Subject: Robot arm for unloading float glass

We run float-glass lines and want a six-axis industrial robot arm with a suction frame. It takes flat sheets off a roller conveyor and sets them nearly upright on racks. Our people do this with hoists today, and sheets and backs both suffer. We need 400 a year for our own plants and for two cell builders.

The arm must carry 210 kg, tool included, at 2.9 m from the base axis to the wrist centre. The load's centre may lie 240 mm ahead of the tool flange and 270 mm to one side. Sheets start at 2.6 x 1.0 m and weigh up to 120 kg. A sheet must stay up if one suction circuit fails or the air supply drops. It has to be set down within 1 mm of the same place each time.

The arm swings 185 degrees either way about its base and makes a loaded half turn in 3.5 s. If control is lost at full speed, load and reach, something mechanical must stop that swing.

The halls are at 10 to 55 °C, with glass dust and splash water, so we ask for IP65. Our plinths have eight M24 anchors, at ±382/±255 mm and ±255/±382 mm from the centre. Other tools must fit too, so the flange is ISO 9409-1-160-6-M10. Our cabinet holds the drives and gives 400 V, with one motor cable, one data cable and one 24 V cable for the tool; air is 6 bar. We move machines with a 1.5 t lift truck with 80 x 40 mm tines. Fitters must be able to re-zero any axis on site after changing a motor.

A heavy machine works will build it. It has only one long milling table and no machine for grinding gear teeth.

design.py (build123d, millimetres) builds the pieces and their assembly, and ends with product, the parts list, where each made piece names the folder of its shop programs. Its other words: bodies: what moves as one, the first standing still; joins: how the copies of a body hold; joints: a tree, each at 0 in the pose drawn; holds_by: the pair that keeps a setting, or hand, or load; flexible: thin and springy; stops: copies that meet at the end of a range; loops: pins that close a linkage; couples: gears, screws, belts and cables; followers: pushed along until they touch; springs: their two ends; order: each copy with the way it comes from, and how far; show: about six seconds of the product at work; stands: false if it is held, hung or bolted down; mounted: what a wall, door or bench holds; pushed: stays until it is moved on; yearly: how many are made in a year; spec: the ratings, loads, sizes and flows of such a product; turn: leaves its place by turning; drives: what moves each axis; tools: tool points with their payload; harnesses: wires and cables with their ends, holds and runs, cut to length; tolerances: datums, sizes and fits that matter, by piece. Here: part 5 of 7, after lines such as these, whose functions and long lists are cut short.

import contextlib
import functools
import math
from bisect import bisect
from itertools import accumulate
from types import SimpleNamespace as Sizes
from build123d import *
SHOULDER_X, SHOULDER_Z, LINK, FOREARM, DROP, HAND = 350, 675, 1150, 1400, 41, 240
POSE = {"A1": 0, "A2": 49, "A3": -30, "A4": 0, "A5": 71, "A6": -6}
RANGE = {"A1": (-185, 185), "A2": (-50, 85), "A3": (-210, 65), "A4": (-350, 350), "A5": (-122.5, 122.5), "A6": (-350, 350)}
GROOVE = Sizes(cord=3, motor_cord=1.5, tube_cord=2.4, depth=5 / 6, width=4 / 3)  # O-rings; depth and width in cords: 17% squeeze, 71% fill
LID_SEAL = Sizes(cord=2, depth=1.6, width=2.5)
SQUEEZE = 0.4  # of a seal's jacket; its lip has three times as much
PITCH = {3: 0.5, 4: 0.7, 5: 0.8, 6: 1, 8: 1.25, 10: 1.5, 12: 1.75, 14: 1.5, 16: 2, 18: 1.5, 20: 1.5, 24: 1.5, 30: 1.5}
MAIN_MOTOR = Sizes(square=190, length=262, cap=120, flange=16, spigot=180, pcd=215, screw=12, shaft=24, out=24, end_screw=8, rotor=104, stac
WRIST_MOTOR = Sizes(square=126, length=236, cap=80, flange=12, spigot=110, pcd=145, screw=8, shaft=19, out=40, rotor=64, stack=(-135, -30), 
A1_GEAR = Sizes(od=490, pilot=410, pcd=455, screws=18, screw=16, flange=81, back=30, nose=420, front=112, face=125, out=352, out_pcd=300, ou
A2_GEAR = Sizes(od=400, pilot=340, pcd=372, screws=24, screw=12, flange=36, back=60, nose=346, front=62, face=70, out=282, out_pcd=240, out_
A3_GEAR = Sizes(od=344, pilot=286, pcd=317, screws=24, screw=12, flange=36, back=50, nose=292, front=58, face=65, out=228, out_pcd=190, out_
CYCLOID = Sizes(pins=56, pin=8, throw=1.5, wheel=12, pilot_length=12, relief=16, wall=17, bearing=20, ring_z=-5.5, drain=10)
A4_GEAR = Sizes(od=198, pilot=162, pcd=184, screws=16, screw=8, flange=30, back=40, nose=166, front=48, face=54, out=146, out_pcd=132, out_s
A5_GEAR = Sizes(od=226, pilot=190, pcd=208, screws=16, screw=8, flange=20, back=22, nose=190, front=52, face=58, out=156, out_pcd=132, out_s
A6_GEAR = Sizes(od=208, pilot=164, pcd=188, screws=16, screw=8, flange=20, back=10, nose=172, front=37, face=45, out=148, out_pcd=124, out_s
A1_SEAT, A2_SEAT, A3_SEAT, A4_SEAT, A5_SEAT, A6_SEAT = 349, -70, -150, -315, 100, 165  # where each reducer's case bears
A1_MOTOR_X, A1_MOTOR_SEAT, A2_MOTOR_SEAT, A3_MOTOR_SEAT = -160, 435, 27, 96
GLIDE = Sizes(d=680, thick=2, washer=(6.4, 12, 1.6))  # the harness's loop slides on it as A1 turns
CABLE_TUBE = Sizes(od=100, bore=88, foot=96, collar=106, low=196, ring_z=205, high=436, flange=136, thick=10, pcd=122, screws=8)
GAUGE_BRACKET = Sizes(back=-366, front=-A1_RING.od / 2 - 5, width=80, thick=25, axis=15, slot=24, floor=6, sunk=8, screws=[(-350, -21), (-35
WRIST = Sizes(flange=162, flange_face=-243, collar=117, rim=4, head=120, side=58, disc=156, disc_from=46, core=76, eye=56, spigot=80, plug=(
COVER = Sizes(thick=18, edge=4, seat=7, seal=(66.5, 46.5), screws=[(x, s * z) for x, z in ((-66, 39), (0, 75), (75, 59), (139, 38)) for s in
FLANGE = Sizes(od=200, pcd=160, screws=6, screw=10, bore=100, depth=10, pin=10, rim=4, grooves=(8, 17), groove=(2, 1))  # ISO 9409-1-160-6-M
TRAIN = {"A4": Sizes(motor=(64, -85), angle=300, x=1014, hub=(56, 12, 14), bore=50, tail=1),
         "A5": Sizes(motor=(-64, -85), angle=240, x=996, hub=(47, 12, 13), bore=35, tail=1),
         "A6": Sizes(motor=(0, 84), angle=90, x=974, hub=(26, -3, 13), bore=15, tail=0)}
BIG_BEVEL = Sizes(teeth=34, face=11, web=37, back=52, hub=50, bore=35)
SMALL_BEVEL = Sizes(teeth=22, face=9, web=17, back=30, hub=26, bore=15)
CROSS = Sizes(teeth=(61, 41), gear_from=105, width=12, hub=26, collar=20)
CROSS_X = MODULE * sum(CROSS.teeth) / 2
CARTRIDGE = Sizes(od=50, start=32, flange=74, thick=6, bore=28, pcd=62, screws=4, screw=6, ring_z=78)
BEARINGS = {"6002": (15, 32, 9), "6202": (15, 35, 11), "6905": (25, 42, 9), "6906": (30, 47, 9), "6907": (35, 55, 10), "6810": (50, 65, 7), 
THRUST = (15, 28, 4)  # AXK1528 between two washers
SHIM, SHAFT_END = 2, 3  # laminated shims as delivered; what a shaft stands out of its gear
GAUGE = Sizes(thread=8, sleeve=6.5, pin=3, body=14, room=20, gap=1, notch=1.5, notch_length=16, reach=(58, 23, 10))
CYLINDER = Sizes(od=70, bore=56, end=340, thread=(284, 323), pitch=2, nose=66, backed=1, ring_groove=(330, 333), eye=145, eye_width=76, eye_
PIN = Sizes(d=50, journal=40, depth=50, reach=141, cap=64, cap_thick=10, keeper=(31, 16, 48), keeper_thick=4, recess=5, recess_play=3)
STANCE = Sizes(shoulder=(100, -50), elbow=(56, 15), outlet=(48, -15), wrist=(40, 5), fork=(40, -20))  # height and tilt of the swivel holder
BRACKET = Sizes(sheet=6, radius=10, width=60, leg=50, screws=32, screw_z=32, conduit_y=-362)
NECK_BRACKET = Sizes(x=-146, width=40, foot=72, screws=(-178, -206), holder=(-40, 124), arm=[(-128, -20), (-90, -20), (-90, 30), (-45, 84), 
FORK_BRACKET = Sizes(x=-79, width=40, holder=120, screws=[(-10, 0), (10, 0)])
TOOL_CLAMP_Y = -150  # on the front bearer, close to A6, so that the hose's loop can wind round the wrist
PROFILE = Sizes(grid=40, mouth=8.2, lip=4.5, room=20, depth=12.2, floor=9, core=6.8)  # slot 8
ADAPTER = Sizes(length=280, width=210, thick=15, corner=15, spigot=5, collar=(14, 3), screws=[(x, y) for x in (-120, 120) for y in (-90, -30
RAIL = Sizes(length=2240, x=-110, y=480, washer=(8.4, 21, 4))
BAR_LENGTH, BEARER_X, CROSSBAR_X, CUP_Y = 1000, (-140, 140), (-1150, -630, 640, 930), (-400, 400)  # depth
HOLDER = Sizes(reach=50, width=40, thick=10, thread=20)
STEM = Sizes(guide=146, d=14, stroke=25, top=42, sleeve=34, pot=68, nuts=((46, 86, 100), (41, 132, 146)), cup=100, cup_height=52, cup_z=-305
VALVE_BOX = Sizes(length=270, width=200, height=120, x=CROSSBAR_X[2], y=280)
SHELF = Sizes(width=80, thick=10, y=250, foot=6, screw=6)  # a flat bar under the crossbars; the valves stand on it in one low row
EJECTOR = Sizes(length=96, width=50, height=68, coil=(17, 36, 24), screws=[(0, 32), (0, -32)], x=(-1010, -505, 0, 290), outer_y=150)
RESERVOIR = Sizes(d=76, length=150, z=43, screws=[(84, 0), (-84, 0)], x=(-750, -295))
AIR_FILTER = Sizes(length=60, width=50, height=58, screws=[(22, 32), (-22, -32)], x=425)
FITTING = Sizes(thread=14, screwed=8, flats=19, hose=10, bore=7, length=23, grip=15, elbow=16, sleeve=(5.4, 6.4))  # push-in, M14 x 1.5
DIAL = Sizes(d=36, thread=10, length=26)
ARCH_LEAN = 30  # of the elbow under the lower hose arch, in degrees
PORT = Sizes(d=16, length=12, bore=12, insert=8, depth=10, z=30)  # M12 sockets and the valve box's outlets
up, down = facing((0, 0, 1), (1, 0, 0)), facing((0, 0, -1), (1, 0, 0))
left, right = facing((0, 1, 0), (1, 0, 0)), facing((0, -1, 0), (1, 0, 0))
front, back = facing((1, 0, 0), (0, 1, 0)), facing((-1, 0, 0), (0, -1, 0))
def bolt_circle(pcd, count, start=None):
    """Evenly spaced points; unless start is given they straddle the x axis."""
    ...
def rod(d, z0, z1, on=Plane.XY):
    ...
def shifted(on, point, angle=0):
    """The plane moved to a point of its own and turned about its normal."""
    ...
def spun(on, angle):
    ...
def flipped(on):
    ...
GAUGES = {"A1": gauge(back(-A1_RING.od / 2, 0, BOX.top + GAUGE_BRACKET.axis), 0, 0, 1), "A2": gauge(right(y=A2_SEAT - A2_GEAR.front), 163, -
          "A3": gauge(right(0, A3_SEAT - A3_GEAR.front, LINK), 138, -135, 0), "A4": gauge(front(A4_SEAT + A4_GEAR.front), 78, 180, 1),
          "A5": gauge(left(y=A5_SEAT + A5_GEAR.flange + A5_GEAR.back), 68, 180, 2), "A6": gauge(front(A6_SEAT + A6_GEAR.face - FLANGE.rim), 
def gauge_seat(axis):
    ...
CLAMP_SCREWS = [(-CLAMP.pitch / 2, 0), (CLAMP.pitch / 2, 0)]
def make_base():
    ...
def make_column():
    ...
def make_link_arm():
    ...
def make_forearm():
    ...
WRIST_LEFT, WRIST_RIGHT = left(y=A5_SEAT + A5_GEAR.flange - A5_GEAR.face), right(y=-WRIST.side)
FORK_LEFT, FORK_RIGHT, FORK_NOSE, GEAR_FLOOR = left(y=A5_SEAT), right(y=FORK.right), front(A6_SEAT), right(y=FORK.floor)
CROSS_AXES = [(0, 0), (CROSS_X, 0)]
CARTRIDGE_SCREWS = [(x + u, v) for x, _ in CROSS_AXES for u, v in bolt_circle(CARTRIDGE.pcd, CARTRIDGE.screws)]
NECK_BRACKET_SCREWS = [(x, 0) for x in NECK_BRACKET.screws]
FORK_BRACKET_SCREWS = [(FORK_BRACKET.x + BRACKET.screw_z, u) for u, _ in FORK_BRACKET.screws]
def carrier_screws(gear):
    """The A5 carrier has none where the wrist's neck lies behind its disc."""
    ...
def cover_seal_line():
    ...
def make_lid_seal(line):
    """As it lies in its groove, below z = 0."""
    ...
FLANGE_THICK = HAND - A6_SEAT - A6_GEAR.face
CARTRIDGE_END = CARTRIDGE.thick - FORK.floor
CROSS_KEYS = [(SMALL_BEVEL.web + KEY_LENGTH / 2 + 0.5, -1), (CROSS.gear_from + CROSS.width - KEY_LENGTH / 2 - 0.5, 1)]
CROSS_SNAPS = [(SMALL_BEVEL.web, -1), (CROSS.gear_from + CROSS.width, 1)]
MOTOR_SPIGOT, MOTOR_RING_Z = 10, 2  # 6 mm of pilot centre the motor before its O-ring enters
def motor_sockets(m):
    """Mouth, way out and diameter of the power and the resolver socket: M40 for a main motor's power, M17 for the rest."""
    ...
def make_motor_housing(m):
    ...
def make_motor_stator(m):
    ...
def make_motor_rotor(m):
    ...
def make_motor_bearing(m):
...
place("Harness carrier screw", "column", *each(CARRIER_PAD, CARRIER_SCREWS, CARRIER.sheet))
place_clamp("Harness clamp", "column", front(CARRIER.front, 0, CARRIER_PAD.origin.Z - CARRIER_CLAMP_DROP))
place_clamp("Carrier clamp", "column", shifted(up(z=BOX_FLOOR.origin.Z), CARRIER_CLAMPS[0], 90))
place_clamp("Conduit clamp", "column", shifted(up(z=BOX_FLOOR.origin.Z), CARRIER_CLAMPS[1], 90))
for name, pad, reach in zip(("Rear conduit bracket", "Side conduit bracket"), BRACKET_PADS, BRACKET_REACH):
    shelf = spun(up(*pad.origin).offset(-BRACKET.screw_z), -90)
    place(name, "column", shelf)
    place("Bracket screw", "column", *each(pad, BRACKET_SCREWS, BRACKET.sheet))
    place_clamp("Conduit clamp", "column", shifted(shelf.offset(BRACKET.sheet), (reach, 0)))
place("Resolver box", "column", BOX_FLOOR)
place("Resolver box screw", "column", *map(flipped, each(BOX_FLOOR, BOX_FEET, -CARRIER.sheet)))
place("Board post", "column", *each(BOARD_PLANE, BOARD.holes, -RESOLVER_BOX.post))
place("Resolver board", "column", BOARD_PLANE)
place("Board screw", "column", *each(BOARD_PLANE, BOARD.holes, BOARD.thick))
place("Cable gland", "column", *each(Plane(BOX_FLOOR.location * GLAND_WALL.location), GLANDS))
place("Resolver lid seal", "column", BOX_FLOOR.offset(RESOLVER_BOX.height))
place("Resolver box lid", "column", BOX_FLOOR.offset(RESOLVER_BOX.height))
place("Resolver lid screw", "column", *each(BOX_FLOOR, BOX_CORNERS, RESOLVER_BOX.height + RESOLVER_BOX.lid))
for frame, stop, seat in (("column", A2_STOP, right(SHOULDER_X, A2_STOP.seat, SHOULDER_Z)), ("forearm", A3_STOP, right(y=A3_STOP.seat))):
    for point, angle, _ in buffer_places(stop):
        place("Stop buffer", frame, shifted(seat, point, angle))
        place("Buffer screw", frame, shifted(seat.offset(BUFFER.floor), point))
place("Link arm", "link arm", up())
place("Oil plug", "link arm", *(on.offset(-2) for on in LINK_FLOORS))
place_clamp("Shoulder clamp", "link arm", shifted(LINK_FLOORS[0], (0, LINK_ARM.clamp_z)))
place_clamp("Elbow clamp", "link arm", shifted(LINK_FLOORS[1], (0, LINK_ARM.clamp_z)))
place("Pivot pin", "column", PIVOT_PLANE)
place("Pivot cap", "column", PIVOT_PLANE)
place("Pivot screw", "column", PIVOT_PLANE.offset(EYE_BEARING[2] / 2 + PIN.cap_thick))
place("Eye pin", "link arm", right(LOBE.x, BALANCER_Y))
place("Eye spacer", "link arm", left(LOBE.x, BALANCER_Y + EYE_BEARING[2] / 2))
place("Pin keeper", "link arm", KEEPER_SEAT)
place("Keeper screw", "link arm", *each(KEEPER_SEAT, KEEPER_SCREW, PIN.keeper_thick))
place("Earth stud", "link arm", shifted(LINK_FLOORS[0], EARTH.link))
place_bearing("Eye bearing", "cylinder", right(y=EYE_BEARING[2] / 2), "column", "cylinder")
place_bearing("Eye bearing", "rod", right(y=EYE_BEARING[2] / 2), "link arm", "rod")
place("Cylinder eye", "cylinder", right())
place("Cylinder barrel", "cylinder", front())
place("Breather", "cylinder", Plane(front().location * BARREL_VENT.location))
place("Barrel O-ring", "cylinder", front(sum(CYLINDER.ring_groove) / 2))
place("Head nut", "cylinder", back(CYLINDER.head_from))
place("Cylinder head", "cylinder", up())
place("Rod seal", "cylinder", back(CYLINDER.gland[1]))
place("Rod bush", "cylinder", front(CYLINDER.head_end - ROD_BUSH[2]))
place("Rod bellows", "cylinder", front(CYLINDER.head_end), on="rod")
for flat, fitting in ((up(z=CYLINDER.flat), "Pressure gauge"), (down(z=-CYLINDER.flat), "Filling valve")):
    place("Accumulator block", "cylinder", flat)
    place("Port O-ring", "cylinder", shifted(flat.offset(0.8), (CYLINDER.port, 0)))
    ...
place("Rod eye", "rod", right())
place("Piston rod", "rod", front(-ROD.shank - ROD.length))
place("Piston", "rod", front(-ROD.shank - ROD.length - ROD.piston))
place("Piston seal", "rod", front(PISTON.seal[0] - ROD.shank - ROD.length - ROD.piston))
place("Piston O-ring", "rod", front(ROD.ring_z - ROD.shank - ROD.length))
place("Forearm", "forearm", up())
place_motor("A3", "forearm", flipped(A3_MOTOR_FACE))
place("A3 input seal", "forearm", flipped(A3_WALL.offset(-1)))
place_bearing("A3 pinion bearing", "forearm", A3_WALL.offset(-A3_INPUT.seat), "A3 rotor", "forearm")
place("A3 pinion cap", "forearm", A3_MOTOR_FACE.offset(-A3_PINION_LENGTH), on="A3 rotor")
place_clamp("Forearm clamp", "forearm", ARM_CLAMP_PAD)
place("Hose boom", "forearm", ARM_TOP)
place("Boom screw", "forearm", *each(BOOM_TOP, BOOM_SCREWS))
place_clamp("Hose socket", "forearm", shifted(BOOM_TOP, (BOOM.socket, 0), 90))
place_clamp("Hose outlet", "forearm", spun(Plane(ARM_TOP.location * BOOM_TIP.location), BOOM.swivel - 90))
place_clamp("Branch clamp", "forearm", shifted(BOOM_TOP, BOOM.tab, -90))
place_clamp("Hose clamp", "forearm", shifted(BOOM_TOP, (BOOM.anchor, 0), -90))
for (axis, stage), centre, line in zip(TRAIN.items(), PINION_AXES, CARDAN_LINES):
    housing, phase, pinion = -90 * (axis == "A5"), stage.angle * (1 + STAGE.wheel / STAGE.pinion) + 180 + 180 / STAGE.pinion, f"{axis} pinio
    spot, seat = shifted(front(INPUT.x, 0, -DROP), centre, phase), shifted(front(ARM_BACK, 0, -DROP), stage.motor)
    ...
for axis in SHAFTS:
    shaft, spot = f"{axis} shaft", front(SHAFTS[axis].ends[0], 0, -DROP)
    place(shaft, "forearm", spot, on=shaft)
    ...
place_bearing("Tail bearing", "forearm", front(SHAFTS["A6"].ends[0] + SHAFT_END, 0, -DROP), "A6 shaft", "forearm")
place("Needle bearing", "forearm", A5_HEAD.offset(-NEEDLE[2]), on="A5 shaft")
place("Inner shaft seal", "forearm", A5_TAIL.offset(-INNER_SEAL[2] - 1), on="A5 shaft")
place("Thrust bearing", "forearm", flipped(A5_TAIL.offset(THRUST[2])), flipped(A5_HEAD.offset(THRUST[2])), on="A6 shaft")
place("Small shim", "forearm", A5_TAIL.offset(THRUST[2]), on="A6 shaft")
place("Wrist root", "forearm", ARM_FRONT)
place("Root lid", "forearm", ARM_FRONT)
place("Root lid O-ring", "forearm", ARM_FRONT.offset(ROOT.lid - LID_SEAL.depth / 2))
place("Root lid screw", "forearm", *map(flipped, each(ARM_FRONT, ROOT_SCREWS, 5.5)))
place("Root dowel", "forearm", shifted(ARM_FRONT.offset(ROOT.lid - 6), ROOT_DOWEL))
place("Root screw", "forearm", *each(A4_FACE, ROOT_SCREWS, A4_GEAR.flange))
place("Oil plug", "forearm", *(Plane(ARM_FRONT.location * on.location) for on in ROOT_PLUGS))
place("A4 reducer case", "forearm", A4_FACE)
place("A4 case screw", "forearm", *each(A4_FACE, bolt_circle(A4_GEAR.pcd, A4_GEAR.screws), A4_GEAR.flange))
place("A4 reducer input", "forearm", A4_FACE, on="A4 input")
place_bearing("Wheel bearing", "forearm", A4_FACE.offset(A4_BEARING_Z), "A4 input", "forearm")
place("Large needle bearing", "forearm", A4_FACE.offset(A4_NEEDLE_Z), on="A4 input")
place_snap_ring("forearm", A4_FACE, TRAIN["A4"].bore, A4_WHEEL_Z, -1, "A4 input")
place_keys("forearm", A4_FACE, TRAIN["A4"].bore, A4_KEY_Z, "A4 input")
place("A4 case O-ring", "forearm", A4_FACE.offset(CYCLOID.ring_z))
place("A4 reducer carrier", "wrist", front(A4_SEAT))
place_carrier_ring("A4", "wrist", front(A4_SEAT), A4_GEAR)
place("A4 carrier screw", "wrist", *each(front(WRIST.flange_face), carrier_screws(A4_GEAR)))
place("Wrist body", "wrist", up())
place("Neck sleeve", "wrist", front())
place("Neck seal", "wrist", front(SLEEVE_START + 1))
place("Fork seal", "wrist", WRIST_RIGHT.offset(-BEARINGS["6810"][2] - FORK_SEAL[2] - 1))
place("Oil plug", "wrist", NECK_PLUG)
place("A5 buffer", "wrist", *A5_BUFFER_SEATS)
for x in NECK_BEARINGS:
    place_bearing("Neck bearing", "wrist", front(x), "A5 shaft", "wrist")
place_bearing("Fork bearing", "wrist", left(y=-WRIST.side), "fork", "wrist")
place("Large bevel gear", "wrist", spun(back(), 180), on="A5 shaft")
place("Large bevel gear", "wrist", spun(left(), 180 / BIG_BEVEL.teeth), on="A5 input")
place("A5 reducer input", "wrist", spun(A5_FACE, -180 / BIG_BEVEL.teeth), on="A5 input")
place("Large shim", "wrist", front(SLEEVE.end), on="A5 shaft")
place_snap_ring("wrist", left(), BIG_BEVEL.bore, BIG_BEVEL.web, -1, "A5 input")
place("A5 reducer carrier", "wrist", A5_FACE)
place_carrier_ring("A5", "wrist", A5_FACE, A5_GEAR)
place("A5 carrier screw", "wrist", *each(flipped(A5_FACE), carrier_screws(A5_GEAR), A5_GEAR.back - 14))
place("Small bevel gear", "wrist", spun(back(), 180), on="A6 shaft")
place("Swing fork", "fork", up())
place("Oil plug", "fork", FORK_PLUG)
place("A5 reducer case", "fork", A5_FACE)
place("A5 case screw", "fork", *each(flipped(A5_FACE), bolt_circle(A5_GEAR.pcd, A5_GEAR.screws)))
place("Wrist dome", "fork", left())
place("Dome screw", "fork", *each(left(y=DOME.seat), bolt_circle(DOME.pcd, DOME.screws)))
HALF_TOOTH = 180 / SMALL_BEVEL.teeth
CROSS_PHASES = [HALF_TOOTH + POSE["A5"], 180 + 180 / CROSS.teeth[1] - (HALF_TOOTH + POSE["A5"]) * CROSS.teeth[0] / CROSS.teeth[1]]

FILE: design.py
for k, (point, phase, gear_name) in enumerate(zip(CROSS_AXES, CROSS_PHASES, ("Large cross gear", "Small cross gear"))):
    spot, shaft = shifted(right(), point, phase), f"cross shaft {k + 1}"
    place("Cross cartridge", "fork", shifted(right(), point))
    place("Cartridge O-ring", "fork", shifted(right(y=-CARTRIDGE.ring_z), point))
    place("Cross shaft", "fork", spot, on=shaft)
    place("Small bevel gear", "fork", spot, on=shaft)
    place(gear_name, "fork", spot.offset(CROSS.gear_from), on=shaft)
    for z in (CARTRIDGE.start, CARTRIDGE_END - BEARINGS["6002"][2]):
        place_bearing("Cross bearing", "fork", spot.offset(z), shaft, "fork")
    for z, _ in CROSS_KEYS:
        place_keys("fork", spot, SMALL_BEVEL.bore, z, shaft)
    for z, side in CROSS_SNAPS:
        place_snap_ring("fork", spot, SMALL_BEVEL.bore, z, side, shaft)
    place("Small shim", "fork", flipped(spot.offset(CARTRIDGE.start)), on=shaft)
place("Cartridge screw", "fork", *each(GEAR_FLOOR, CARTRIDGE_SCREWS, CARTRIDGE.thick))
place("Oval cover", "fork", FORK_RIGHT)
place("Cover O-ring", "fork", flipped(FORK_RIGHT))
place("Cover screw", "fork", *each(FORK_RIGHT, COVER.screws, COVER.seat))
place("Neck hose bracket", "wrist", front(NECK_BRACKET.x, -WRIST.side))
place("Neck bracket screw", "wrist", *each(WRIST_RIGHT, NECK_BRACKET_SCREWS, BRACKET.sheet))
place_clamp("Wrist clamp", "wrist", shifted(NECK_BRACKET_FACE, NECK_BRACKET.holder, -90))
place("Fork hose bracket", "fork", spun(front(FORK_BRACKET.x, COVER_FACE.origin.Y), 180))
place("Fork bracket screw", "fork", *each(COVER_FACE, FORK_BRACKET_SCREWS, BRACKET.sheet))
place_clamp("Fork clamp", "fork", back(FORK_BRACKET.x, COVER_FACE.origin.Y - FORK_BRACKET.holder))
place("A6 reducer case", "fork", FORK_NOSE)
place("A6 case screw", "fork", *each(FORK_NOSE, bolt_circle(A6_GEAR.pcd, A6_GEAR.screws), A6_GEAR.flange))
place("A6 reducer input", "fork", spun(FORK_NOSE, 180 - CROSS_PHASES[1] + HALF_TOOTH), on="A6 input")
place("Small bevel gear", "fork", spun(front(CROSS_X), 180 - CROSS_PHASES[1] + HALF_TOOTH), on="A6 input")
place_snap_ring("fork", front(CROSS_X), SMALL_BEVEL.bore, SMALL_BEVEL.web, -1, "A6 input")
place("A6 case O-ring", "fork", FORK_NOSE.offset(CYCLOID.ring_z))
place("A6 reducer carrier", "flange", FORK_NOSE)
place("Tool flange", "flange", spun(front(HAND - FLANGE_THICK), 180))
place("Flange screw", "flange", *each(front(HAND - 12), carrier_screws(A6_GEAR)))

# zeroing
for axis, frame in zip(GAUGES, ("base", "link arm", "link arm", "wrist", "fork", "fork")):
    place(("Gauge cartridge", "Short gauge cartridge", "Dome gauge cartridge")[GAUGE.reach.index(GAUGES[axis].reach)], frame, gauge_seat(axis))


# suction frame
def place_bolted(name, face, grip):
    """A slot nut under a profile's face, whose x runs along the slot, and its screw."""
    place(f"{name} nut", "tool", face)
    place(f"{name} screw", "tool", face.offset(grip))


CUPS = []
VALVE_BOX_PLANE = up(VALVE_BOX.x, VALVE_BOX.y, BAR_TOP)
place("Tool adapter", "tool", up())
place("Tool screw", "tool", *each(down(z=BAR_TOP), bolt_circle(FLANGE.pcd, FLANGE.screws, 0)))
place("Tool dowel", "tool", up(*ADAPTER_PIN[0], -14))
place("Rail", "tool", *(front(RAIL.x, side * RAIL.y, BAR_UNDER - PROFILE.grid) for side in (1, -1)))
for name, places, holes in (("Bearer", BEARER_X, (-PROFILE.grid / 2, PROFILE.grid / 2)), ("Crossbar", CROSSBAR_X, (0,))):
    for x in places:
        place(name, "tool", spun(right(x, 0, BAR_TOP - PROFILE.grid / 2), 90))
        for spot in each(up(x, 0, BAR_UNDER), [(u, side * RAIL.y) for u in holes for side in (1, -1)]):
            place_bolted("Rail", spot, PROFILE.grid + RAIL.washer[2])
            place("Rail washer", "tool", spot.offset(PROFILE.grid))
for point in ADAPTER.screws:
    place_bolted("Adapter", shifted(up(z=BAR_TOP), point, 90), ADAPTER.thick)
SHELF_TOP = up(0, SHELF.y, BAR_UNDER)
place("Valve shelf", "tool", SHELF_TOP)
for spot in each(SHELF_TOP, SHELF_HOLES):
    place_bolted("Shelf", spun(flipped(spot), 90), SHELF.thick)
OUTER_EJECTOR = up(CROSSBAR_X[3], EJECTOR.outer_y, BAR_TOP)
place("Valve screw", "tool", *each(SHELF_TOP, SHELF_THREADS, SHELF.foot), *each(OUTER_EJECTOR, EJECTOR.screws, SHELF.foot))
place("Ejector nut", "tool", *(shifted(OUTER_EJECTOR, point, 90) for point in EJECTOR.screws))
AIR_FITTINGS, VACUUM_FITTINGS = {}, []  # each unit's inlet and outlet; each cup's two hose ends


def place_on(name, unit, port, on=None):
    """A copy at a port of the unit that stands on that plane; gives its name."""
    place(name, "tool", Plane(unit.location * port.location), on=on)
    return f"{name}-{len(PLACES[name])}"


EJECTOR_PLANES, AIR_FILTER_PLANE = [*each(SHELF_TOP, [(x, 0) for x in EJECTOR.x]), OUTER_EJECTOR], shifted(SHELF_TOP, (AIR_FILTER.x, 0))
for name, spots, ports in (("Ejector", EJECTOR_PLANES, EJECTOR_AIR), ("Air reservoir", each(SHELF_TOP, [(x, 0) for x in RESERVOIR.x]), RESERVOIR_AIR), ("Air filter", [AIR_FILTER_PLANE], AIR_FILTER_AIR)):
    for spot in spots:
        AIR_FITTINGS[place_on(name, spot, up())] = [place_on("Straight fitting", spot, port) for port in ports]
place_on("Air gauge", AIR_FILTER_PLANE, AIR_FILTER_DIAL)
for x, ejector in zip(CUP_ROWS.values(), EJECTOR_PLANES):
    place_on("Vacuum gauge", ejector, EJECTOR_DIAL)
    for y, port in zip(CUP_Y, EJECTOR_VACUUM):
        holder = spun(down(x, y, BAR_UNDER), 180 * (x == CROSSBAR_X[0]))
        stem = shifted(holder.offset(HOLDER.thick), (HOLDER.reach, 0))
        place("Cup holder", "tool", holder)
        place_bolted("Holder", spun(holder, 90), HOLDER.thick)
        place("Stem guide", "tool", stem)
        place("Stem nut", "tool", flipped(stem.offset(-HOLDER.thick)))
        CUPS.append(f"cup {len(CUPS) + 1}")
        place("Stem plunger", "tool", stem, on=CUPS[-1])
        place("Suction cup", "tool", stem.offset(STEM_END), on=CUPS[-1])
        cup_filter, stem_top = Plane(ejector.origin + port.origin, x_dir=port.z_dir, z_dir=(0, 0, 1)), up(*stem.offset(-STEM.top).origin)
        place("Cup filter", "tool", cup_filter)
        first, second = ("Elbow fitting", "Straight fitting") if len(CUPS) == 1 else ("Straight fitting", "Elbow fitting")  # the first cup's hose stands in an arch
        VACUUM_FITTINGS.append([place_on(first, cup_filter, spun(CUP_FILTER_OUTLET, ARCH_LEAN - 90)), place_on(second, stem_top, spun(up(), 90 * (y < 0) - 90 * (y > 0 and ejector is OUTER_EJECTOR)), CUPS[-1])])
LAST_EJECTORS = {"Ejector-1": EJECTOR_PLANES[0], f"Ejector-{len(CUP_ROWS)}": OUTER_EJECTOR}
for spot in LAST_EJECTORS.values():
    place_on("Air plug", spot, EJECTOR_AIR[1].offset(FITTING.length))
    place_on("Bus terminator", spot, EJECTOR_BUS[1].offset(PORT.length))
place("Valve box", "tool", VALVE_BOX_PLANE)
for point in VALVE_BOX_SCREWS:
    place_bolted("Valve box", shifted(VALVE_BOX_PLANE, point, 90), 6)
TOOL_CLAMP = spun(up(CUP_ROWS["Bearer-2"], TOOL_CLAMP_Y, BAR_TOP), 90)
place_clamp("Tool clamp", "tool", TOOL_CLAMP)
place("Tool clamp nut", "tool", *each(TOOL_CLAMP, CLAMP_SCREWS))


# ================================================================ words for the product
IRON, ALLOY, BAR, SHEET, PLATE, STEEL = "ductile iron", "aluminium A356", "aluminium 6061-T6", "mild steel S235", "structural steel S355", "alloy steel"
GEAR, TEMPERED, SHAFT = "case-hardening steel 16MnCr5", "alloy steel 42CrMo4", "hardened shaft steel"
ORANGE, BLACK, BRIGHT, DARK, RUBBER, ANODISED = "#e8622c paint", "black paint", "bright steel", "blackened steel", "black rubber", "anodised aluminium"
# The servos hold their standstill torque for good, and give their rated power at 3,000 rpm; top speed under load lasts a second, in their peak range.
# At the axes' top speeds, 4,500 and 5,250 rpm, their windings induce 360 and 350 V.
MAIN_SERVO = "AC servo motor 400 V 5.5 kW, 36 N m at standstill, peak 100 N m, 5000 rpm at most, with shaft seal, resolver and 24 V holding brake 75 N m"
WRIST_SERVO = "AC servo motor 400 V 2.5 kW, 10 N m at standstill, peak 28 N m, 6000 rpm at most, with shaft seal, resolver and 24 V holding brake 22 N m"
SPRUNG_STEM = "level compensator M20 x 1.5, stroke 25, sprung inside"
CARDAN_SHAFT = "balanced cardan shaft with sealed needle joints and splined ends, tube 45 x 1.5, 1067 between joints, 60 N m, 5500 rpm"
GEARS = {"A1": A1_GEAR, "A2": A2_GEAR, "A3": A3_GEAR, "A4": A4_GEAR, "A5": A5_GEAR, "A6": A6_GEAR}
REDUCER = {axis: f"two-stage cycloidal reducer with main bearings, size {gear.od}, {gear.ratio} to 1" + ("" if axis in MAIN else ", sealed and filled") for axis, gear in GEARS.items()}
TORQUE = {"A1": (7400, 15000), "A2": (7700, 17500), "A3": (5800, 12250), "A4": (1200, 2800), "A5": (1400, 3100), "A6": (800, 1950)}  # N m: motor x ratio x 0.8, or what the reducer bears


def made(folder, material, finish, threads=None):
    return {"folder": folder, "material": material, "finish": finish} | ({"threads": threads} if threads else {})


def bought(name, material, finish, grams, threads=None):
    return {"bought": name, "material": material, "finish": finish, "grams": grams} | ({"threads": threads} if threads else {})


def thread(d, length, male=True, points=((0, 0),), z=0, pitch=None):
    return [{"male": male, "d": d, "pitch": pitch or PITCH[d], "from": [x, y, z], "to": [x, y, z + length]} for x, y in points]


def o_ring(bore, cord=GROOVE.cord):
    return {"bought": f"ORING {bore:g}x{cord:g}"}


def rim_ring(d, cord=GROOVE.cord):
    return round(d - 2 * GROOVE.depth * cord, 1), cord


def port_threads(ports, d, depth, pitch=1, male=False):
    return [{"male": male, "d": d, "pitch": pitch, "from": list(port.origin), "to": list(port.offset(-depth).origin)} for port in ports]


def air_threads(ports, *dials):
    return port_threads(ports, FITTING.thread, FITTING.screwed + 2, PITCH[FITTING.thread]) + port_threads(dials, DIAL.thread, FITTING.screwed + 2)


def drain_thread(gear):
    return port_threads(oil_ports(gear), CYCLOID.drain, 10)


def fits(*seats):
    """A piece's close sizes: (the face that a round fit starts from, its diameter, its band, and perhaps the zone of its position)."""
    return {"general": "ISO 2768-mK", "features": [{"at": list(on.offset(-2.5).origin), "d": d, "size": band} | dict(zip(["position"], zone)) for on, d, band, *zone in seats]}


def output_threads(gear, depth):
    return thread(gear.out_screw, -depth, False, carrier_screws(gear), gear.face)


SLOT_NUT = bought("T-slot nut for profile, slot 8, M8", "mild steel", "zinc steel", 13, thread(8, -7.6, False, z=1.2 - PROFILE.lip))
SMALL_SLOT_NUT = bought("T-slot nut for profile, slot 8, M6", "mild steel", "zinc steel", 14, thread(6, -7.6, False, z=1.2 - PROFILE.lip))


def placed(name, piece):
    return [spot * piece for spot in PLACES[name]]


def copies(*names):
    """A piece's name stands for all its copies."""
    return [copy for name in names for copy in ([f"{name}-{k + 1}" for k in range(len(PLACES[name]))] if name in PLACES else [name])]


def some(name, first, count):
    return [f"{name}-{first + k}" for k in range(count)]


def rings(name, k=1):
    return f"{name} inner ring-{k}", f"{name} outer ring-{k}"


def frame_of(name):
    piece, _, number = name.rpartition("-")
    return FRAME[name] if name in FRAME else PLACES[piece][int(number) - 1]


def point(name, x=0, y=0, z=0):
    """A point of a body's frame or of a copy, in the product's frame."""
    return [round(v, 4) for v in (frame_of(name) * Pos(x, y, z)).position]


def way(name, x=0, y=0, z=0):
    return [round(v, 8) for v in ((frame_of(name) * Pos(x, y, z)).position - frame_of(name).position).normalized()]


def put(*names, z=0, x=0, y=0, of=None):
    """A step of assembly: the copies come from that far along an axis of the first of them, or of the frame named."""
    names = copies(*names)
    return {"put": names} | ({"from": way(of or names[0], x, y, z), "travel": math.hypot(x, y, z)} if x or y or z else {})


def put_sideways(name, z, centre):
    """A screw that comes in toward a centre, then along its axis."""
    along = Vector(way(name, z=1))
    return {"put": [name], "path": [list(along * z), list(frame_of(name).position - Vector(centre))]}


def group(name, *steps):
    return {"group": name, "steps": list(steps)}


def hinge(name, on, moves, of, axis=(0, 0, 1), at=(0, 0, 0)):
    joint = {"name": name, "type": "hinge", "on": on, "moves": moves, "at": point(of, *at), "axis": way(of, *axis)}
    return joint | ({"range": [limit - POSE[name] for limit in RANGE[name]]} if name in RANGE else {})


def couple(follows, drive, ratio, follower, driver, unit=False):
    return {"follows": follows, "drive": drive, "ratio": ratio, "between": [follower, driver]} | ({"unit": True} if unit else {})


MOTORS = {"A1": ("Main", 1), "A2": ("Main", 2), "A3": ("Main", 3), "A4": ("Wrist", 1), "A5": ("Wrist", 2), "A6": ("Wrist", 3)}


def motor(axis, part):
    return "{} motor {part}-{}".format(*MOTORS[axis], part=part)


def fit_motor(axis, travel):
    size, k = MOTORS[axis]
    unit = [motor(axis, part) for part in ("housing", "stator", "rotor", "brake", "resolver")] + some(f"{size} motor bearing", 2 * k - 1, 2)
    shaft_end = [motor(axis, "O-ring"), *[f"{axis} pinion", f"Main pinion screw-{k}"] * (axis in MAIN)]
    steps, offered = [put(*unit), *(put(name, z=220) for name in shaft_end)], put(f"@{axis} motor", z=-travel, of=unit[0])
    if axis == "A3":
        steps.append(put("A3 pinion cap", z=-10))
    if axis in TRAIN:
        steps.append(put(f"Cardan socket-{k}", f"Cardan tube-{k}", f"Cardan stub-{k}", z=WRIST_MOTOR.out))
        offered = put(f"@{axis} motor") | {"path": [list(Vector(way("forearm", -1)) * (MOTOR_SPIGOT + 4)), list(Vector(way(f"Cardan tube-{k}", z=-1)) * travel)]}
    return [group(f"{axis} motor", *steps), offered, put(*some(f"{size} motor screw", 4 * k - 3, 4), z=50)]


def reducer(axis):
    parts = ("reducer case", "reducer carrier", "reducer crank", "cycloidal disc", "main bearing", "output seal") if axis in MAIN else ("reducer case", "reducer carrier", "reducer input")
    seals = [put(name, z=z) for name, z in ((f"{axis} case O-ring", -70), (f"{axis} carrier O-ring", 40)) if name in PLACES]
    k = MOTORS[axis][1]
    plugs = [f"Drain plug-{k}", *some("Filler plug", 2 * k - 3, 2 * (k > 1))] if axis in MAIN else []
    return group(f"{axis} reducer", put(*(f"{axis} {part}" for part in parts + ("bearing ring",) * (axis == "A1"))), *seals, *(put(plug, z=40) for plug in plugs))


def fit_reducer(axis, z):
    return [reducer(axis), put(f"@{axis} reducer", z=z, of=f"{axis} reducer case-1")]


def reducer_joints(axis):
    carrier = MAIN[axis][3]
    return [*(hinge(f"{axis} crank {k}", carrier, f"{axis} crank {k}", f"{axis} reducer crank-{k}") for k in (1, 2, 3)),
            *(hinge(f"{axis} disc {k}", f"{axis} crank 1", f"{axis} disc {k}", f"{axis} reducer crank-1", at=(0, side * CYCLOID.throw, 0)) for k, side in ((1, 1), (2, -1)))]


def reducer_couples(axis):
    ratio, (sun, gear, sense) = GEARS[axis].ratio, ("A1 centre gear", "A1 centre gear-1", 1 / A1_FIRST_STAGE) if axis == "A1" else (f"{axis} rotor", f"{axis} pinion-1", -1)
    return [couple(sun, axis, sense * ratio, gear, f"{axis} reducer carrier-1", True),
            *(couple(f"{axis} crank {k}", sun, -CYCLOID.pins / abs(sense * ratio), f"{axis} reducer crank-{k}", gear, True) for k in (1, 2, 3)),
            *(couple(f"{axis} disc {k}", f"{axis} crank 1", -1, f"{axis} cycloidal disc-{k}", f"{axis} reducer crank-1", True) for k in (1, 2))]


def fit_clamp(name, k=1):
    return [put(f"{name}-{k}", z=40), put(*some(f"{name} screw", 2 * k - 1, 2), z=60)]


def fit_keys(name, pair):
    return [put(key, z=10) for key in some(name, 2 * pair - 1, 2)]


def fit_pinion(axis):
    """With its front bearing; the rear one is slipped on warm once the wheels are in."""
    k, pinion = MOTORS[axis][1], f"{axis} pinion"
    return [group(pinion, put(pinion), put(f"Pinion cap-{k}", z=10), put(*rings("Pinion bearing", 2 * k), z=30)), put(f"@{pinion}", x=-110, of="wrist")]


def fit_cross_shaft(k):
    shaft = f"Cross shaft-{k}"
    return [group(f"cross shaft {k}", put(f"Cross cartridge-{k}"), put(*rings("Cross bearing", 2 * k - 1), z=-20), put(shaft, z=100), put(*rings("Cross bearing", 2 * k), z=40),
                  put(f"Small shim-{k + 1}", z=30), *fit_keys("Key", 2 * k + 1), *fit_keys("Key", 2 * k + 2), put(f"Cartridge O-ring-{k}", z=-80), put(f"Small bevel gear-{k + 1}", z=-20), put(f"Snap ring 15-{2 * k + 1}", z=10)),
            put(f"@cross shaft {k}", z=120, of=shaft), put(*some("Cartridge screw", 4 * k - 3, 4), z=50)]


def with_nuts(bar, nuts):
    """A profile with its slot nuts slid in from one end, the farthest first."""
    along = Vector(way(bar, z=1))
    if bar in CUP_ROWS:
        nuts = nuts + some("Holder nut", 2 * list(CUP_ROWS).index(bar) + 1, 2)
    if bar in SHELF_BARS:
        nuts = nuts + some("Shelf nut", list(SHELF_BARS).index(bar) + 1, 1)
    return group(bar, put(bar), *(put(nut, z=RAIL.length, of=bar) for nut in sorted(nuts, key=lambda nut: frame_of(nut).position.dot(along))))


# ================================================================ wiring
DATA_NETS = ("+24V", "GND", "RS485_A", "RS485_B")


def resolver_nets(k):
    return "EXC", "GND", f"SIN{k}", "VMID", f"COS{k}", "VMID", f"TEMP{k}", "GND"


def end(copy, by, on=up(), **words):
    """A cable's end at a plane of that copy."""
    return {"on": copy, "by": by, "at": point(copy, *on.origin), "out": way(copy, *on.z_dir)} | words


def panel_end(socket, by, on=down(z=-16), **words):
    return end(f"{socket}-1", by, on, drawn=f"{socket}-1", **words) | {"on": "Connector panel-1"}


def earth_end(stud, x, y):
    return {"on": stud, "by": "ring M8", "at": point(stud, z=3), "out": way(stud, x, y), "row": way(stud, z=1)}


def motor_ends(axis):
    m, plugs = (MAIN_MOTOR, ("M40 6", "M17 8")) if axis in MAIN else (WRIST_MOTOR, ("M17 6", "M17 8"))
    return {f"{axis} {name}": end(motor(axis, "housing"), plug, Plane(at, z_dir=out), keyed="inserts and branch lengths differ")
            for name, plug, (at, out, _) in zip(("power", "resolver"), plugs, motor_sockets(m))}


def held(clamp, *stance):
    middle = clamp_ring(*stance)
    return {"by": clamp, "at": point(clamp, *middle.origin), "along": way(clamp, *middle.z_dir)}


def led(frame, *points):
    return [point(frame, *p) for p in points]

def motor_cables(k, axis):
    """In the motor socket A1 to A3 have a 40 A module each, contacts 1 to 12; A4 to A6 follow on the 16 A contacts 13 to 24, and the brakes on 25 to 36."""
    colours, plug = ("white", "brown", "green", "yellow", "grey", "pink", "blue", "red"), {"from": "motors", "to": f"{axis} power"}
    power = [[net, str(4 * k - 4 + pin), str(pin), colour, (21 if axis in MAIN else 5.5) * (net != "PE")]
             for pin, (net, colour) in enumerate(((f"{axis}_U", "black"), (f"{axis}_V", "brown"), (f"{axis}_W", "grey"), ("PE", "green-yellow")), 1)]
    brake = [[net, str(22 + 2 * k + pin), str(4 + pin), colour, 1] for pin, (net, colour) in enumerate(((f"{axis}_BRAKE", "red"), ("BRAKE_0V", "blue")), 1)]
    leads = [("1x6", 7, [core]) for core in power] if axis in MAIN else [("4x1", 7.5, power)]
    return [*({"kind": f"{size} screened robot cable 600 V", "d": d, "cores": cores} | plug for size, d, cores in leads),
            {"kind": "2x0.5 robot cable 600 V", "d": 4.8, "cores": brake} | plug,
            {"kind": "8x0.14 screened robot cable, twisted pairs", "d": 5.4, "from": f"J{k}", "to": f"{axis} resolver",
             "cores": [[net, str(pin), str(pin), colour, 0.05] for pin, (net, colour) in enumerate(zip(resolver_nets(k), colours), 1)]}]


def tool_lines(signals, air, to):
    return [{"kind": "4x0.5 screened robot cable, twisted pairs", "d": 6.5, "from": signals, "to": to,
             "cores": [[f"TOOL_{net}", str(pin), str(pin), colour, 1] for pin, (net, colour) in enumerate(zip(("24V", "A", "0V", "B"), ("brown", "white", "blue", "black")), 1)]},
            {"kind": "red PU hose", "d": 10, "from": air, "to": to}]


def covered(cover, *via):
    return {"via": list(via), "cover": cover}


# Supply, all from the cabinet, which also holds the drives and the stop circuit:
#   400 V three-phase from one drive for each motor, through the motor socket: the worst lasting load takes 21 A on A1 to A3 and 5.5 A on A4 to A6,
#     standstill torque 27 A and 9 A, and the peaks, for under a second, 62 A and 20 A
#   earth: a core to each motor, and so to column and forearm; studs on the panel and the link arm; the site's conductor goes to the stud on the foot
#   24 V, 1 A for each brake from the cabinet's brake outputs, which the stop circuit cuts: a pair to each motor's power plug
#   24 V, 0.3 A and RS-485 for the resolver board: data socket, data cable, J7; resolvers and thermistors: J1 to J6
#   24 V, 1 A and the bus for the valve box and the five ejectors with their vacuum switches: tool socket, tool cable, hose socket on the boom, tool hose; air at 6 bar
# The main motors have single cores, so that no cable is over 7.5 thick: all bear 267 degrees a metre or more. With its loop gliding in the base, A1 twists the set by 140 to 260.
ARM_HARNESS = {
    "name": "Cable set", "after": "Branch clamp screw-1",
    "ends": {"motors": panel_end("Motor socket", "heavy-duty 38", right(0, -55, 18 - SOCKET_DEPTH), amps=40, mm2=6), "data": panel_end("Data socket", "M23 4"),
             "air": panel_end("Air coupling", "fitting"), "tool": panel_end("Tool socket", "M17 4"),
             "panel earth": earth_end("Earth stud-1", 0, 1), "link earth": earth_end("Earth stud-3", 0, 1),
             **{name: plug for axis in MOTORS for name, plug in motor_ends(axis).items()},
             **{f"J{k}": {"board": "Resolver board-1", "ref": f"J{k}", "fitted_in_place": True, "keyed": "each lies behind its own gland"} for k in range(1, 8)},
             "hose socket": end("Hose socket-1", "heavy-duty 6", HOSE_SOCKET_ENDS[0], drawn="Hose socket-1", amps=16, fitted_in_place=True) | {"on": "Hose boom-1"}},
    "holds": {"base": held("Harness clamp-1"), "well": held("Harness clamp-2"), "carrier": held("Carrier clamp-1"),
              "tail": held("Conduit clamp-1"), "rear": held("Conduit clamp-2"), "side": held("Conduit clamp-3"),
              "shoulder": held("Shoulder clamp-1", *STANCE.shoulder), "elbow": held("Elbow clamp-1", *STANCE.elbow), "forearm": held("Forearm clamp-1"),
              "branches": held("Branch clamp-1"),
              **{f"gland {k}": {"by": gland, "at": point(gland, z=6), "along": way(gland, z=1)} for k, gland in enumerate(copies("Cable gland"), 1)}},
    "runs": [
        covered("braid", "motors", 205, "base"), ["data", 230, "base"], ["air", 200, "base"], ["tool", 215, "base"], ["panel earth", 250, "base"], ["shoulder", 190, "link earth"],
        covered("braid", "base", 1620, *led("base", (-130, 135, 44), (0, 205, 42), (150, 160, 42), (220, 10, 42), (170, -150, 42), (60, -225, 45), (-35, -185, 55), (-30, -80, 85), (-5, -15, 160), (0, 0, 260), (0, 0, 430)), "well"),
        covered("braid", "well", 320, *led("column", (0, 10, 690), (-25, 30, 745), (-95, 60, 750)), "carrier", 315, "tail"),
        covered("braid", "well", 435, *led("column", (15, 25, 685), (45, 85, 660), (35, 113, 585), (-30, 113, 550)), "A1 power"),
        covered("braid", "well", 580, *led("column", (25, 20, 690), (60, 75, 660), (70, 115, 580), (130, 140, 525), (210, 140, 535)), "A2 power"),
        ["carrier", 315, *led("column", (-110, 85, 725), (-40, 105, 675), (-45, 113, 605)), "A1 resolver"],
        ["carrier", 585, *led("column", (-90, 95, 725), (0, 115, 640), (70, 150, 560), (150, 180, 540), (220, 180, 560)), "A2 resolver"],
        *([f"J{k}", 54, f"gland {k}", length, "carrier" if k < 3 else "tail"] for k, length in enumerate((130, 145, 235, 210, 190, 165), 1)),
        ["J7", 54, "gland 7", 265, *led("column", (-390, 55, 730), (-335, 90, 758), (-260, 80, 745)), "carrier"],
        covered("conduit 37", "tail", 820, *led("column", (-610, 40, 730), (-660, -90, 680), (-640, -270, 560), (-520, -362, 504)), "rear", 395, "side",
                720, *led("column", (110, -395, 395), (220, -480, 460), (265, -480, 560), (285, -380, 610)), "shoulder",
                1180, *led("link arm", (0, -250, 60), (0, -255, 500), (0, -268, 880), (0, -280, 1020)), "elbow",
                900, *led("link arm", (0, -335, 1205), (15, -430, 1300), (90, -490, 1400)), *led("forearm", (310, -420, 190), (335, -240, 160)), "forearm"),
        covered("braid", "forearm", 470, *led("forearm", (320, 40, 160), (220, 135, 160), (135, 195, 145)), "A3 power"),
        ["forearm", 505, *led("forearm", (322, 50, 158), (230, 165, 150), (135, 235, 130)), "A3 resolver"],
        covered("braid", "forearm", 425, *led("forearm", (320, 20, 160), (250, 80, 180), (140, 85, 215)), "branches"),
        ["branches", 440, *led("forearm", (-120, 95, 240), (-215, 90, 250), (-250, 40, 240), (-210, 3, 231)), "hose socket"],
        ["branches", 670, *led("forearm", (-170, 115, 200), (-245, 160, 90), (-245, 160, -80)), "A4 power"],
        ["branches", 630, *led("forearm", (-170, 115, 200), (-260, 150, 90), (-265, 150, -60)), "A4 resolver"],
        ["branches", 1040, *led("forearm", (-160, 125, 200), (-230, 180, 80), (-230, 185, -150), (-235, 110, -240), (-245, -30, -235)), "A5 power"],
        ["branches", 980, *led("forearm", (-160, 125, 200), (-240, 190, 80), (-245, 195, -150), (-255, 110, -235), (-265, 0, -225)), "A5 resolver"],
        ["branches", 485, *led("forearm", (-170, 100, 200), (-240, 85, 130), (-255, 80, 55)), "A6 power"],
        ["branches", 460, *led("forearm", (-180, 100, 200), (-260, 80, 150), (-275, 78, 85)), "A6 resolver"]],
    "wires": [["PE", f"motors.{pin}", f"{stud}.1", "4 mm2 flex green-yellow"] for pin, stud in ((37, "panel earth"), (38, "link earth"))],
    "cables": [
        *(cable for k, axis in enumerate(MOTORS, 1) for cable in motor_cables(k, axis)),
        {"kind": "4x0.22 screened robot cable, twisted pairs", "d": 5.4, "from": "data", "to": "J7",
         "cores": [[net, str(pin), str(pin), colour, 0.3] for pin, (net, colour) in enumerate(zip(DATA_NETS, ("brown", "blue", "white", "black")), 1)]},
        *tool_lines("tool", "air", "hose socket")]}
TOOL_HARNESS = {
    "name": "Tool hose", "after": "Tool clamp screw-1",
    "ends": {"boom": end("Hose socket-1", "heavy-duty 6", HOSE_SOCKET_ENDS[1], amps=16, fitted_in_place=True, row=way("Hose socket-1", z=1)),
             "valve box": end("Valve box-1", "heavy-duty 6", VALVE_INLET, amps=16, fitted_in_place=True, row=way("tool", z=1))},
    "holds": {"anchor": held("Hose clamp-1"), "outlet": held("Hose outlet-1", *STANCE.outlet), "wrist": held("Wrist clamp-1", *STANCE.wrist), "fork": held("Fork clamp-1", *STANCE.fork),
              "frame": held("Tool clamp-1")},
    "runs": [covered("conduit 29", "boom", 175, "anchor", 573, "outlet",
                     1370, *led("forearm", (935, 150, 295), (930, 320, 285), (925, 470, 275), (1045, 580, 290), (1260, 565, 340), (1405, 425, 435), (1390, 275, 485), (1265, 135, 420), (1165, -40, 225)), "wrist",
                     820, *led("wrist", (80, -200, 86), (108, -208, -1), (61, -217, -89), (-40, -225, -125), (-141, -233, -89), (-188, -242, -1), (-160, -250, 86)), "fork",
                     1895, *led("tool", (195, -350, 340), (285, -535, 420), (365, -735, 470), (500, -865, 415), (615, -850, 260), (660, -725, 125), (665, -530, 20), (570, -315, -20), (405, -180, 0)), "frame"),
             covered("spiral", "frame", 785, *led("tool", (90, -150, 5), (65, -150, -35), (110, -145, -80), (300, -110, -85), (480, -60, -30)), "valve box")],
    "cables": tool_lines("boom", "boom", "valve box")}


def line(name, kind, d, first, second, length, *points):
    """A hose or ready-made cable on the suction frame."""
    return {"name": name, "after": "Valve box screw-1", "ends": {"first": first, "second": second}, "runs": [["first", length, *led("tool", *points), "second"]],
            "cables": [{"kind": kind, "d": d, "from": "first", "to": "second"} | ({} if "hose" in kind else {"amps": 0.5})]}


def pushed_in(fitting):
    return end(fitting, "fitting", FITTING_MOUTHS[fitting.rpartition("-")[0]])


def air_hose(k, source, unit, colour, *run):
    """The source is the unit before it, or the rear (0) or front (1) end of the valve box."""
    first = pushed_in(AIR_FITTINGS[source][1]) if source in AIR_FITTINGS else end("Valve box-1", "fitting", VALVE_PORTS[source][0].offset(PORT.length))
    return line(f"Air hose {k}", f"{colour} PU hose", FITTING.hose, first, pushed_in(AIR_FITTINGS[unit][0]), *run)


def bus_cable(k, source, *run):
    copy, outlet = (source, EJECTOR_BUS[1]) if source in AIR_FITTINGS else ("Valve box-1", VALVE_PORTS[source][1])
    return line(f"Bus cable {k}", "black M12 bus cable", 5, end(copy, "M12 4", outlet.offset(PORT.length)), end(f"Ejector-{k}", "M12 4", EJECTOR_BUS[0].offset(PORT.length)), *run)


def vacuum_hose(k, colour, *run):
    return line(f"Vacuum hose {k}", f"{colour} PU hose", FITTING.hose, *map(pushed_in, VACUUM_FITTINGS[k - 1]), *run)


# The reservoirs stand before the ejectors at the far end of the chain, and give the air for blowing the sheet off. Each run ends in its cut length and the points along which it is led.
AIR_HOSES = [("Air reservoir-1", "Ejector-1", "white", 675, (-762, 250, 220), (-785, 250, 303), (-843, 250, 335), (-923, 250, 295), (-988, 250, 195)),
             ("Ejector-2", "Air reservoir-1", "black", 250), ("Air reservoir-2", "Ejector-2", "grey", 230), ("Ejector-3", "Air reservoir-2", "red", 290), ("Ejector-4", "Ejector-3", "grey", 290),
             ("Air filter-1", "Ejector-4", "red", 162), (0, "Air filter-1", "black", 90), (1, "Ejector-5", "grey", 275)]
BUS_CABLES = [("Ejector-2", 585), ("Ejector-3", 585), ("Ejector-4", 310), (0, 180), (1, 260)]
VACUUM_HOSES = [("white", 860, (-1190, 190, 90), (-1230, 60, 190), (-1140, -120, 215), (-1080, -300, 200), (-1130, -400, 110)), ("grey", 295),
                ("grey", 625), ("grey", 190), ("grey", 625, (-65, 100, -38), (-65, -100, -38)), ("grey", 190), ("grey", 625, (225, -150, -35)), ("grey", 195), ("grey", 535), ("grey", 215)]
HARNESSES = [ARM_HARNESS, TOOL_HARNESS, *(lay(k, *run) for lay, runs in ((air_hose, AIR_HOSES), (bus_cable, BUS_CABLES), (vacuum_hose, VACUUM_HOSES)) for k, run in enumerate(runs, 1))]


if __name__ == "__main__":
    assembly = Compound(children=[
        *placed("Base", make_base()),  # Base
        *placed("Cable tube", make_cable_tube()),  # Cable tube
        *placed("Cable tube screw", make_screw(6, 20)),  # Cable tube screw
        *placed("Connector panel", make_connector_panel()),  # Connector panel
        *placed("Panel gasket", make_panel_gasket()),  # Panel gasket
        *placed("Option plate", make_option_plate()),  # Option plate
        *placed("Option plate screw", make_screw(4, 8)),  # Option plate screw
        *placed("Base lid", make_base_lid()),  # Base lid
        *placed("Base floor", make_base_floor()),  # Base floor
        *placed("Glide sheet", make_glide_sheet()),  # Glide sheet
        *placed("Glide washer", make_washer(*GLIDE.washer)),  # Glide washer
        *placed("Glide screw", make_screw(6, 8)),  # Glide screw
        *placed("Floor screw", make_screw(6, 12)),  # Floor screw
        *placed("Gauge bracket", make_gauge_bracket()),  # Gauge bracket
        *placed("Panel screw", make_screw(6, 16)),  # Panel screw
        *placed("Base lid screw", make_screw(6, 12)),  # Base lid screw
        *placed("Motor socket screw", make_screw(4, 8)),  # Motor socket screw
        *placed("Gauge bracket screw", make_screw(6, 25)),  # Gauge bracket screw
        *placed("Gauge dowel", rod(GAUGE_BRACKET.dowel[0], 0, GAUGE_BRACKET.dowel[1])),  # Gauge dowel
        *placed("Motor socket", make_motor_socket()),  # Motor socket
        *placed("Data socket", make_bulkhead(23, 19)),  # Data socket
        *placed("Air coupling", make_bulkhead(18, 10)),  # Air coupling
        *placed("Tool socket", make_bulkhead(17, 13)),  # Tool socket
        *placed("Blanking plug", make_blanking_plug()),  # Blanking plug
        *placed("Lock nut", make_nut(20, 24, 4)),  # Lock nut
        *placed("Gauge cartridge", make_gauge_cartridge(GAUGE.reach[0])),  # Gauge cartridge
        *placed("Short gauge cartridge", make_gauge_cartridge(GAUGE.reach[1])),  # Short gauge cartridge
        *placed("Dome gauge cartridge", make_gauge_cartridge(GAUGE.reach[2])),  # Dome gauge cartridge
        *placed("Column", make_column()),  # Column
        *placed("Link arm", make_link_arm()),  # Link arm
        *placed("Forearm", make_forearm()),  # Forearm
        *placed("A1 reducer case", make_a1_pin_ring()),  # A1 reducer case
        *placed("A1 bearing ring", make_a1_bearing_ring()),  # A1 bearing ring
        *placed("A1 reducer carrier", make_reducer_carrier(A1_GEAR)),  # A1 reducer carrier
        *placed("A1 cycloidal disc", make_reducer_disc(A1_GEAR)),  # A1 cycloidal disc
        *placed("A1 reducer crank", make_reducer_crank(A1_GEAR)),  # A1 reducer crank
        *placed("A1 main bearing", make_main_bearing(A1_GEAR)),  # A1 main bearing
        *placed("A1 output seal", make_output_seal(A1_GEAR)),  # A1 output seal
        *placed("A1 pinion", make_input_pinion(A1_PINION, A1_MOTOR_SEAT - A1_SEAT + A1_WHEEL[1])),  # A1 pinion
        *placed("A2 reducer case", make_reducer_case(A2_GEAR)),  # A2 reducer case
        *placed("A2 reducer carrier", make_reducer_carrier(A2_GEAR)),  # A2 reducer carrier
        *placed("A2 cycloidal disc", make_reducer_disc(A2_GEAR)),  # A2 cycloidal disc
        *placed("A2 reducer crank", make_reducer_crank(A2_GEAR)),  # A2 reducer crank
        *placed("A2 main bearing", make_main_bearing(A2_GEAR)),  # A2 main bearing
        *placed("A2 output seal", make_output_seal(A2_GEAR)),  # A2 output seal
        *placed("A2 pinion", make_input_pinion(A2_GEAR.sun, A2_MOTOR_SEAT - A2_SEAT - A2_GEAR.back + CYCLOID.wheel + 6)),  # A2 pinion
        *placed("A3 reducer case", make_reducer_case(A3_GEAR)),  # A3 reducer case
        *placed("A3 reducer carrier", make_reducer_carrier(A3_GEAR)),  # A3 reducer carrier
        *placed("A3 cycloidal disc", make_reducer_disc(A3_GEAR)),  # A3 cycloidal disc
        *placed("A3 reducer crank", make_reducer_crank(A3_GEAR)),  # A3 reducer crank
        *placed("A3 main bearing", make_main_bearing(A3_GEAR)),  # A3 main bearing
        *placed("A3 output seal", make_output_seal(A3_GEAR)),  # A3 output seal
        *placed("A3 pinion", make_a3_pinion()),  # A3 pinion
        *placed("A1 centre gear", make_centre_gear()),  # A1 centre gear
        *placed("A4 reducer case", make_wrist_reducer_case(A4_GEAR)),  # A4 reducer case
        *placed("A4 reducer carrier", make_wrist_reducer_carrier(A4_GEAR)),  # A4 reducer carrier
        *placed("A4 reducer input", make_a4_input()),  # A4 reducer input
        *placed("A5 reducer case", make_wrist_reducer_case(A5_GEAR)),  # A5 reducer case
        *placed("A5 reducer carrier", make_wrist_reducer_carrier(A5_GEAR)),  # A5 reducer carrier
        *placed("A5 reducer input", make_bevel_input(A5_GEAR, BIG_BEVEL, A5_SEAT + A5_GEAR.flange, 1)),  # A5 reducer input
        *placed("A6 reducer case", make_wrist_reducer_case(A6_GEAR)),  # A6 reducer case
        *placed("A6 reducer carrier", make_wrist_reducer_carrier(A6_GEAR)),  # A6 reducer carrier
        *placed("A6 reducer input", make_bevel_input(A6_GEAR, SMALL_BEVEL, A6_SEAT - CROSS_X, -1)),  # A6 reducer input
        *placed("A1 case screw", make_screw(16, 110)),  # A1 case screw
        *placed("A1 carrier screw", make_screw(16, 55)),  # A1 carrier screw
        *placed("A2 case screw", make_screw(12, 60)),  # A2 case screw
        *placed("A2 carrier screw", make_screw(16, 75)),  # A2 carrier screw
        *placed("A3 case screw", make_screw(12, 60)),  # A3 case screw
        *placed("A3 carrier screw", make_screw(16, 60)),  # A3 carrier screw
        *placed("A4 case screw", make_screw(8, 180)),  # A4 case screw
        *placed("A4 carrier screw", make_screw(8, 30)),  # A4 carrier screw
        *placed("A5 case screw", make_screw(8, 35)),  # A5 case screw
        *placed("A5 carrier screw", make_screw(10, 80)),  # A5 carrier screw
        *placed("A6 case screw", make_screw(8, 35)),  # A6 case screw
        *placed("Flange screw", make_screw(10, 35)),  # Flange screw
        *placed("Main motor screw", make_screw(12, 35)),  # Main motor screw
        *placed("Wrist motor screw", make_screw(8, 30)),  # Wrist motor screw
        *placed("Main motor housing", make_motor_housing(MAIN_MOTOR)),  # Main motor housing
        *placed("Main motor stator", make_motor_stator(MAIN_MOTOR)),  # Main motor stator
        *placed("Main motor rotor", make_motor_rotor(MAIN_MOTOR)),  # Main motor rotor
        *placed("Main motor brake", make_motor_brake(MAIN_MOTOR)),  # Main motor brake
        *placed("Main motor resolver", make_motor_resolver(MAIN_MOTOR)),  # Main motor resolver
        *placed("Main motor bearing", make_motor_bearing(MAIN_MOTOR)),  # Main motor bearing
        *placed("Wrist motor housing", make_motor_housing(WRIST_MOTOR)),  # Wrist motor housing
        *placed("Wrist motor stator", make_motor_stator(WRIST_MOTOR)),  # Wrist motor stator
        *placed("Wrist motor rotor", make_motor_rotor(WRIST_MOTOR)),  # Wrist motor rotor
        *placed("Wrist motor brake", make_motor_brake(WRIST_MOTOR)),  # Wrist motor brake
        *placed("Wrist motor resolver", make_motor_resolver(WRIST_MOTOR)),  # Wrist motor resolver
        *placed("Wrist motor bearing", make_motor_bearing(WRIST_MOTOR)),  # Wrist motor bearing
        *placed("Main motor O-ring", make_o_ring(*rim_ring(MAIN_MOTOR.spigot, GROOVE.motor_cord))),  # Main motor O-ring
        *placed("Wrist motor O-ring", make_o_ring(*rim_ring(WRIST_MOTOR.spigot, GROOVE.motor_cord))),  # Wrist motor O-ring
        *placed("A1 case O-ring", make_o_ring(*rim_ring(A1_GEAR.pilot))),  # A1 case O-ring
        *placed("A2 case O-ring", make_o_ring(*rim_ring(A2_GEAR.pilot))),  # A2 case O-ring
        *placed("A3 case O-ring", make_o_ring(*rim_ring(A3_GEAR.pilot))),  # A3 case O-ring
        *placed("A4 case O-ring", make_o_ring(*rim_ring(A4_GEAR.pilot))),  # A4 case O-ring
        *placed("A6 case O-ring", make_o_ring(*rim_ring(A6_GEAR.pilot))),  # A6 case O-ring
        *placed("A1 carrier O-ring", make_o_ring(carrier_ring(A1_GEAR), GROOVE.cord)),  # A1 carrier O-ring
        *placed("A2 carrier O-ring", make_o_ring(carrier_ring(A2_GEAR), GROOVE.cord)),  # A2 carrier O-ring
        *placed("A3 carrier O-ring", make_o_ring(carrier_ring(A3_GEAR), GROOVE.cord)),  # A3 carrier O-ring
        *placed("A4 carrier O-ring", make_o_ring(carrier_ring(A4_GEAR), GROOVE.cord)),  # A4 carrier O-ring
        *placed("A5 carrier O-ring", make_o_ring(carrier_ring(A5_GEAR), GROOVE.cord)),  # A5 carrier O-ring
        *placed("Cable tube O-ring", make_o_ring(*rim_ring(CABLE_TUBE.foot, GROOVE.tube_cord))),  # Cable tube O-ring
        *placed("Barrel O-ring", make_o_ring(CYLINDER.nose - SQUEEZE, LID_SEAL.cord)),  # Barrel O-ring
        *placed("Cover O-ring", make_lid_seal(cover_seal_line())),  # Cover O-ring
        *placed("Resolver lid seal", make_lid_seal(box_seal_line())),  # Resolver lid seal
        *placed("Main pinion screw", make_screw(8, 25)),  # Main pinion screw
        *placed("Keeper screw", make_screw(8, 16)),  # Keeper screw
        *placed("Pin keeper", make_pin_keeper()),  # Pin keeper
        *placed("Rail washer", make_washer(*RAIL.washer)),  # Rail washer
        *placed("Eye spacer", make_washer(PIN.journal + 0.2, 50, 8.5)),  # Eye spacer
        *placed("Small shim", make_washer(15.1, 26, SHIM)),  # Small shim
        *placed("Large shim", make_washer(BIG_BEVEL.bore + 0.1, 45, SHIM)),  # Large shim
        *placed("Thrust bearing", make_washer(THRUST[0] + 0.1, THRUST[1], THRUST[2] - 0.03)),  # Thrust bearing
        *placed("Snap ring 15", make_snap_ring(15)),  # Snap ring 15
        *placed("Snap ring 35", make_snap_ring(35)),  # Snap ring 35
        *placed("Snap ring 50", make_snap_ring(50)),  # Snap ring 50
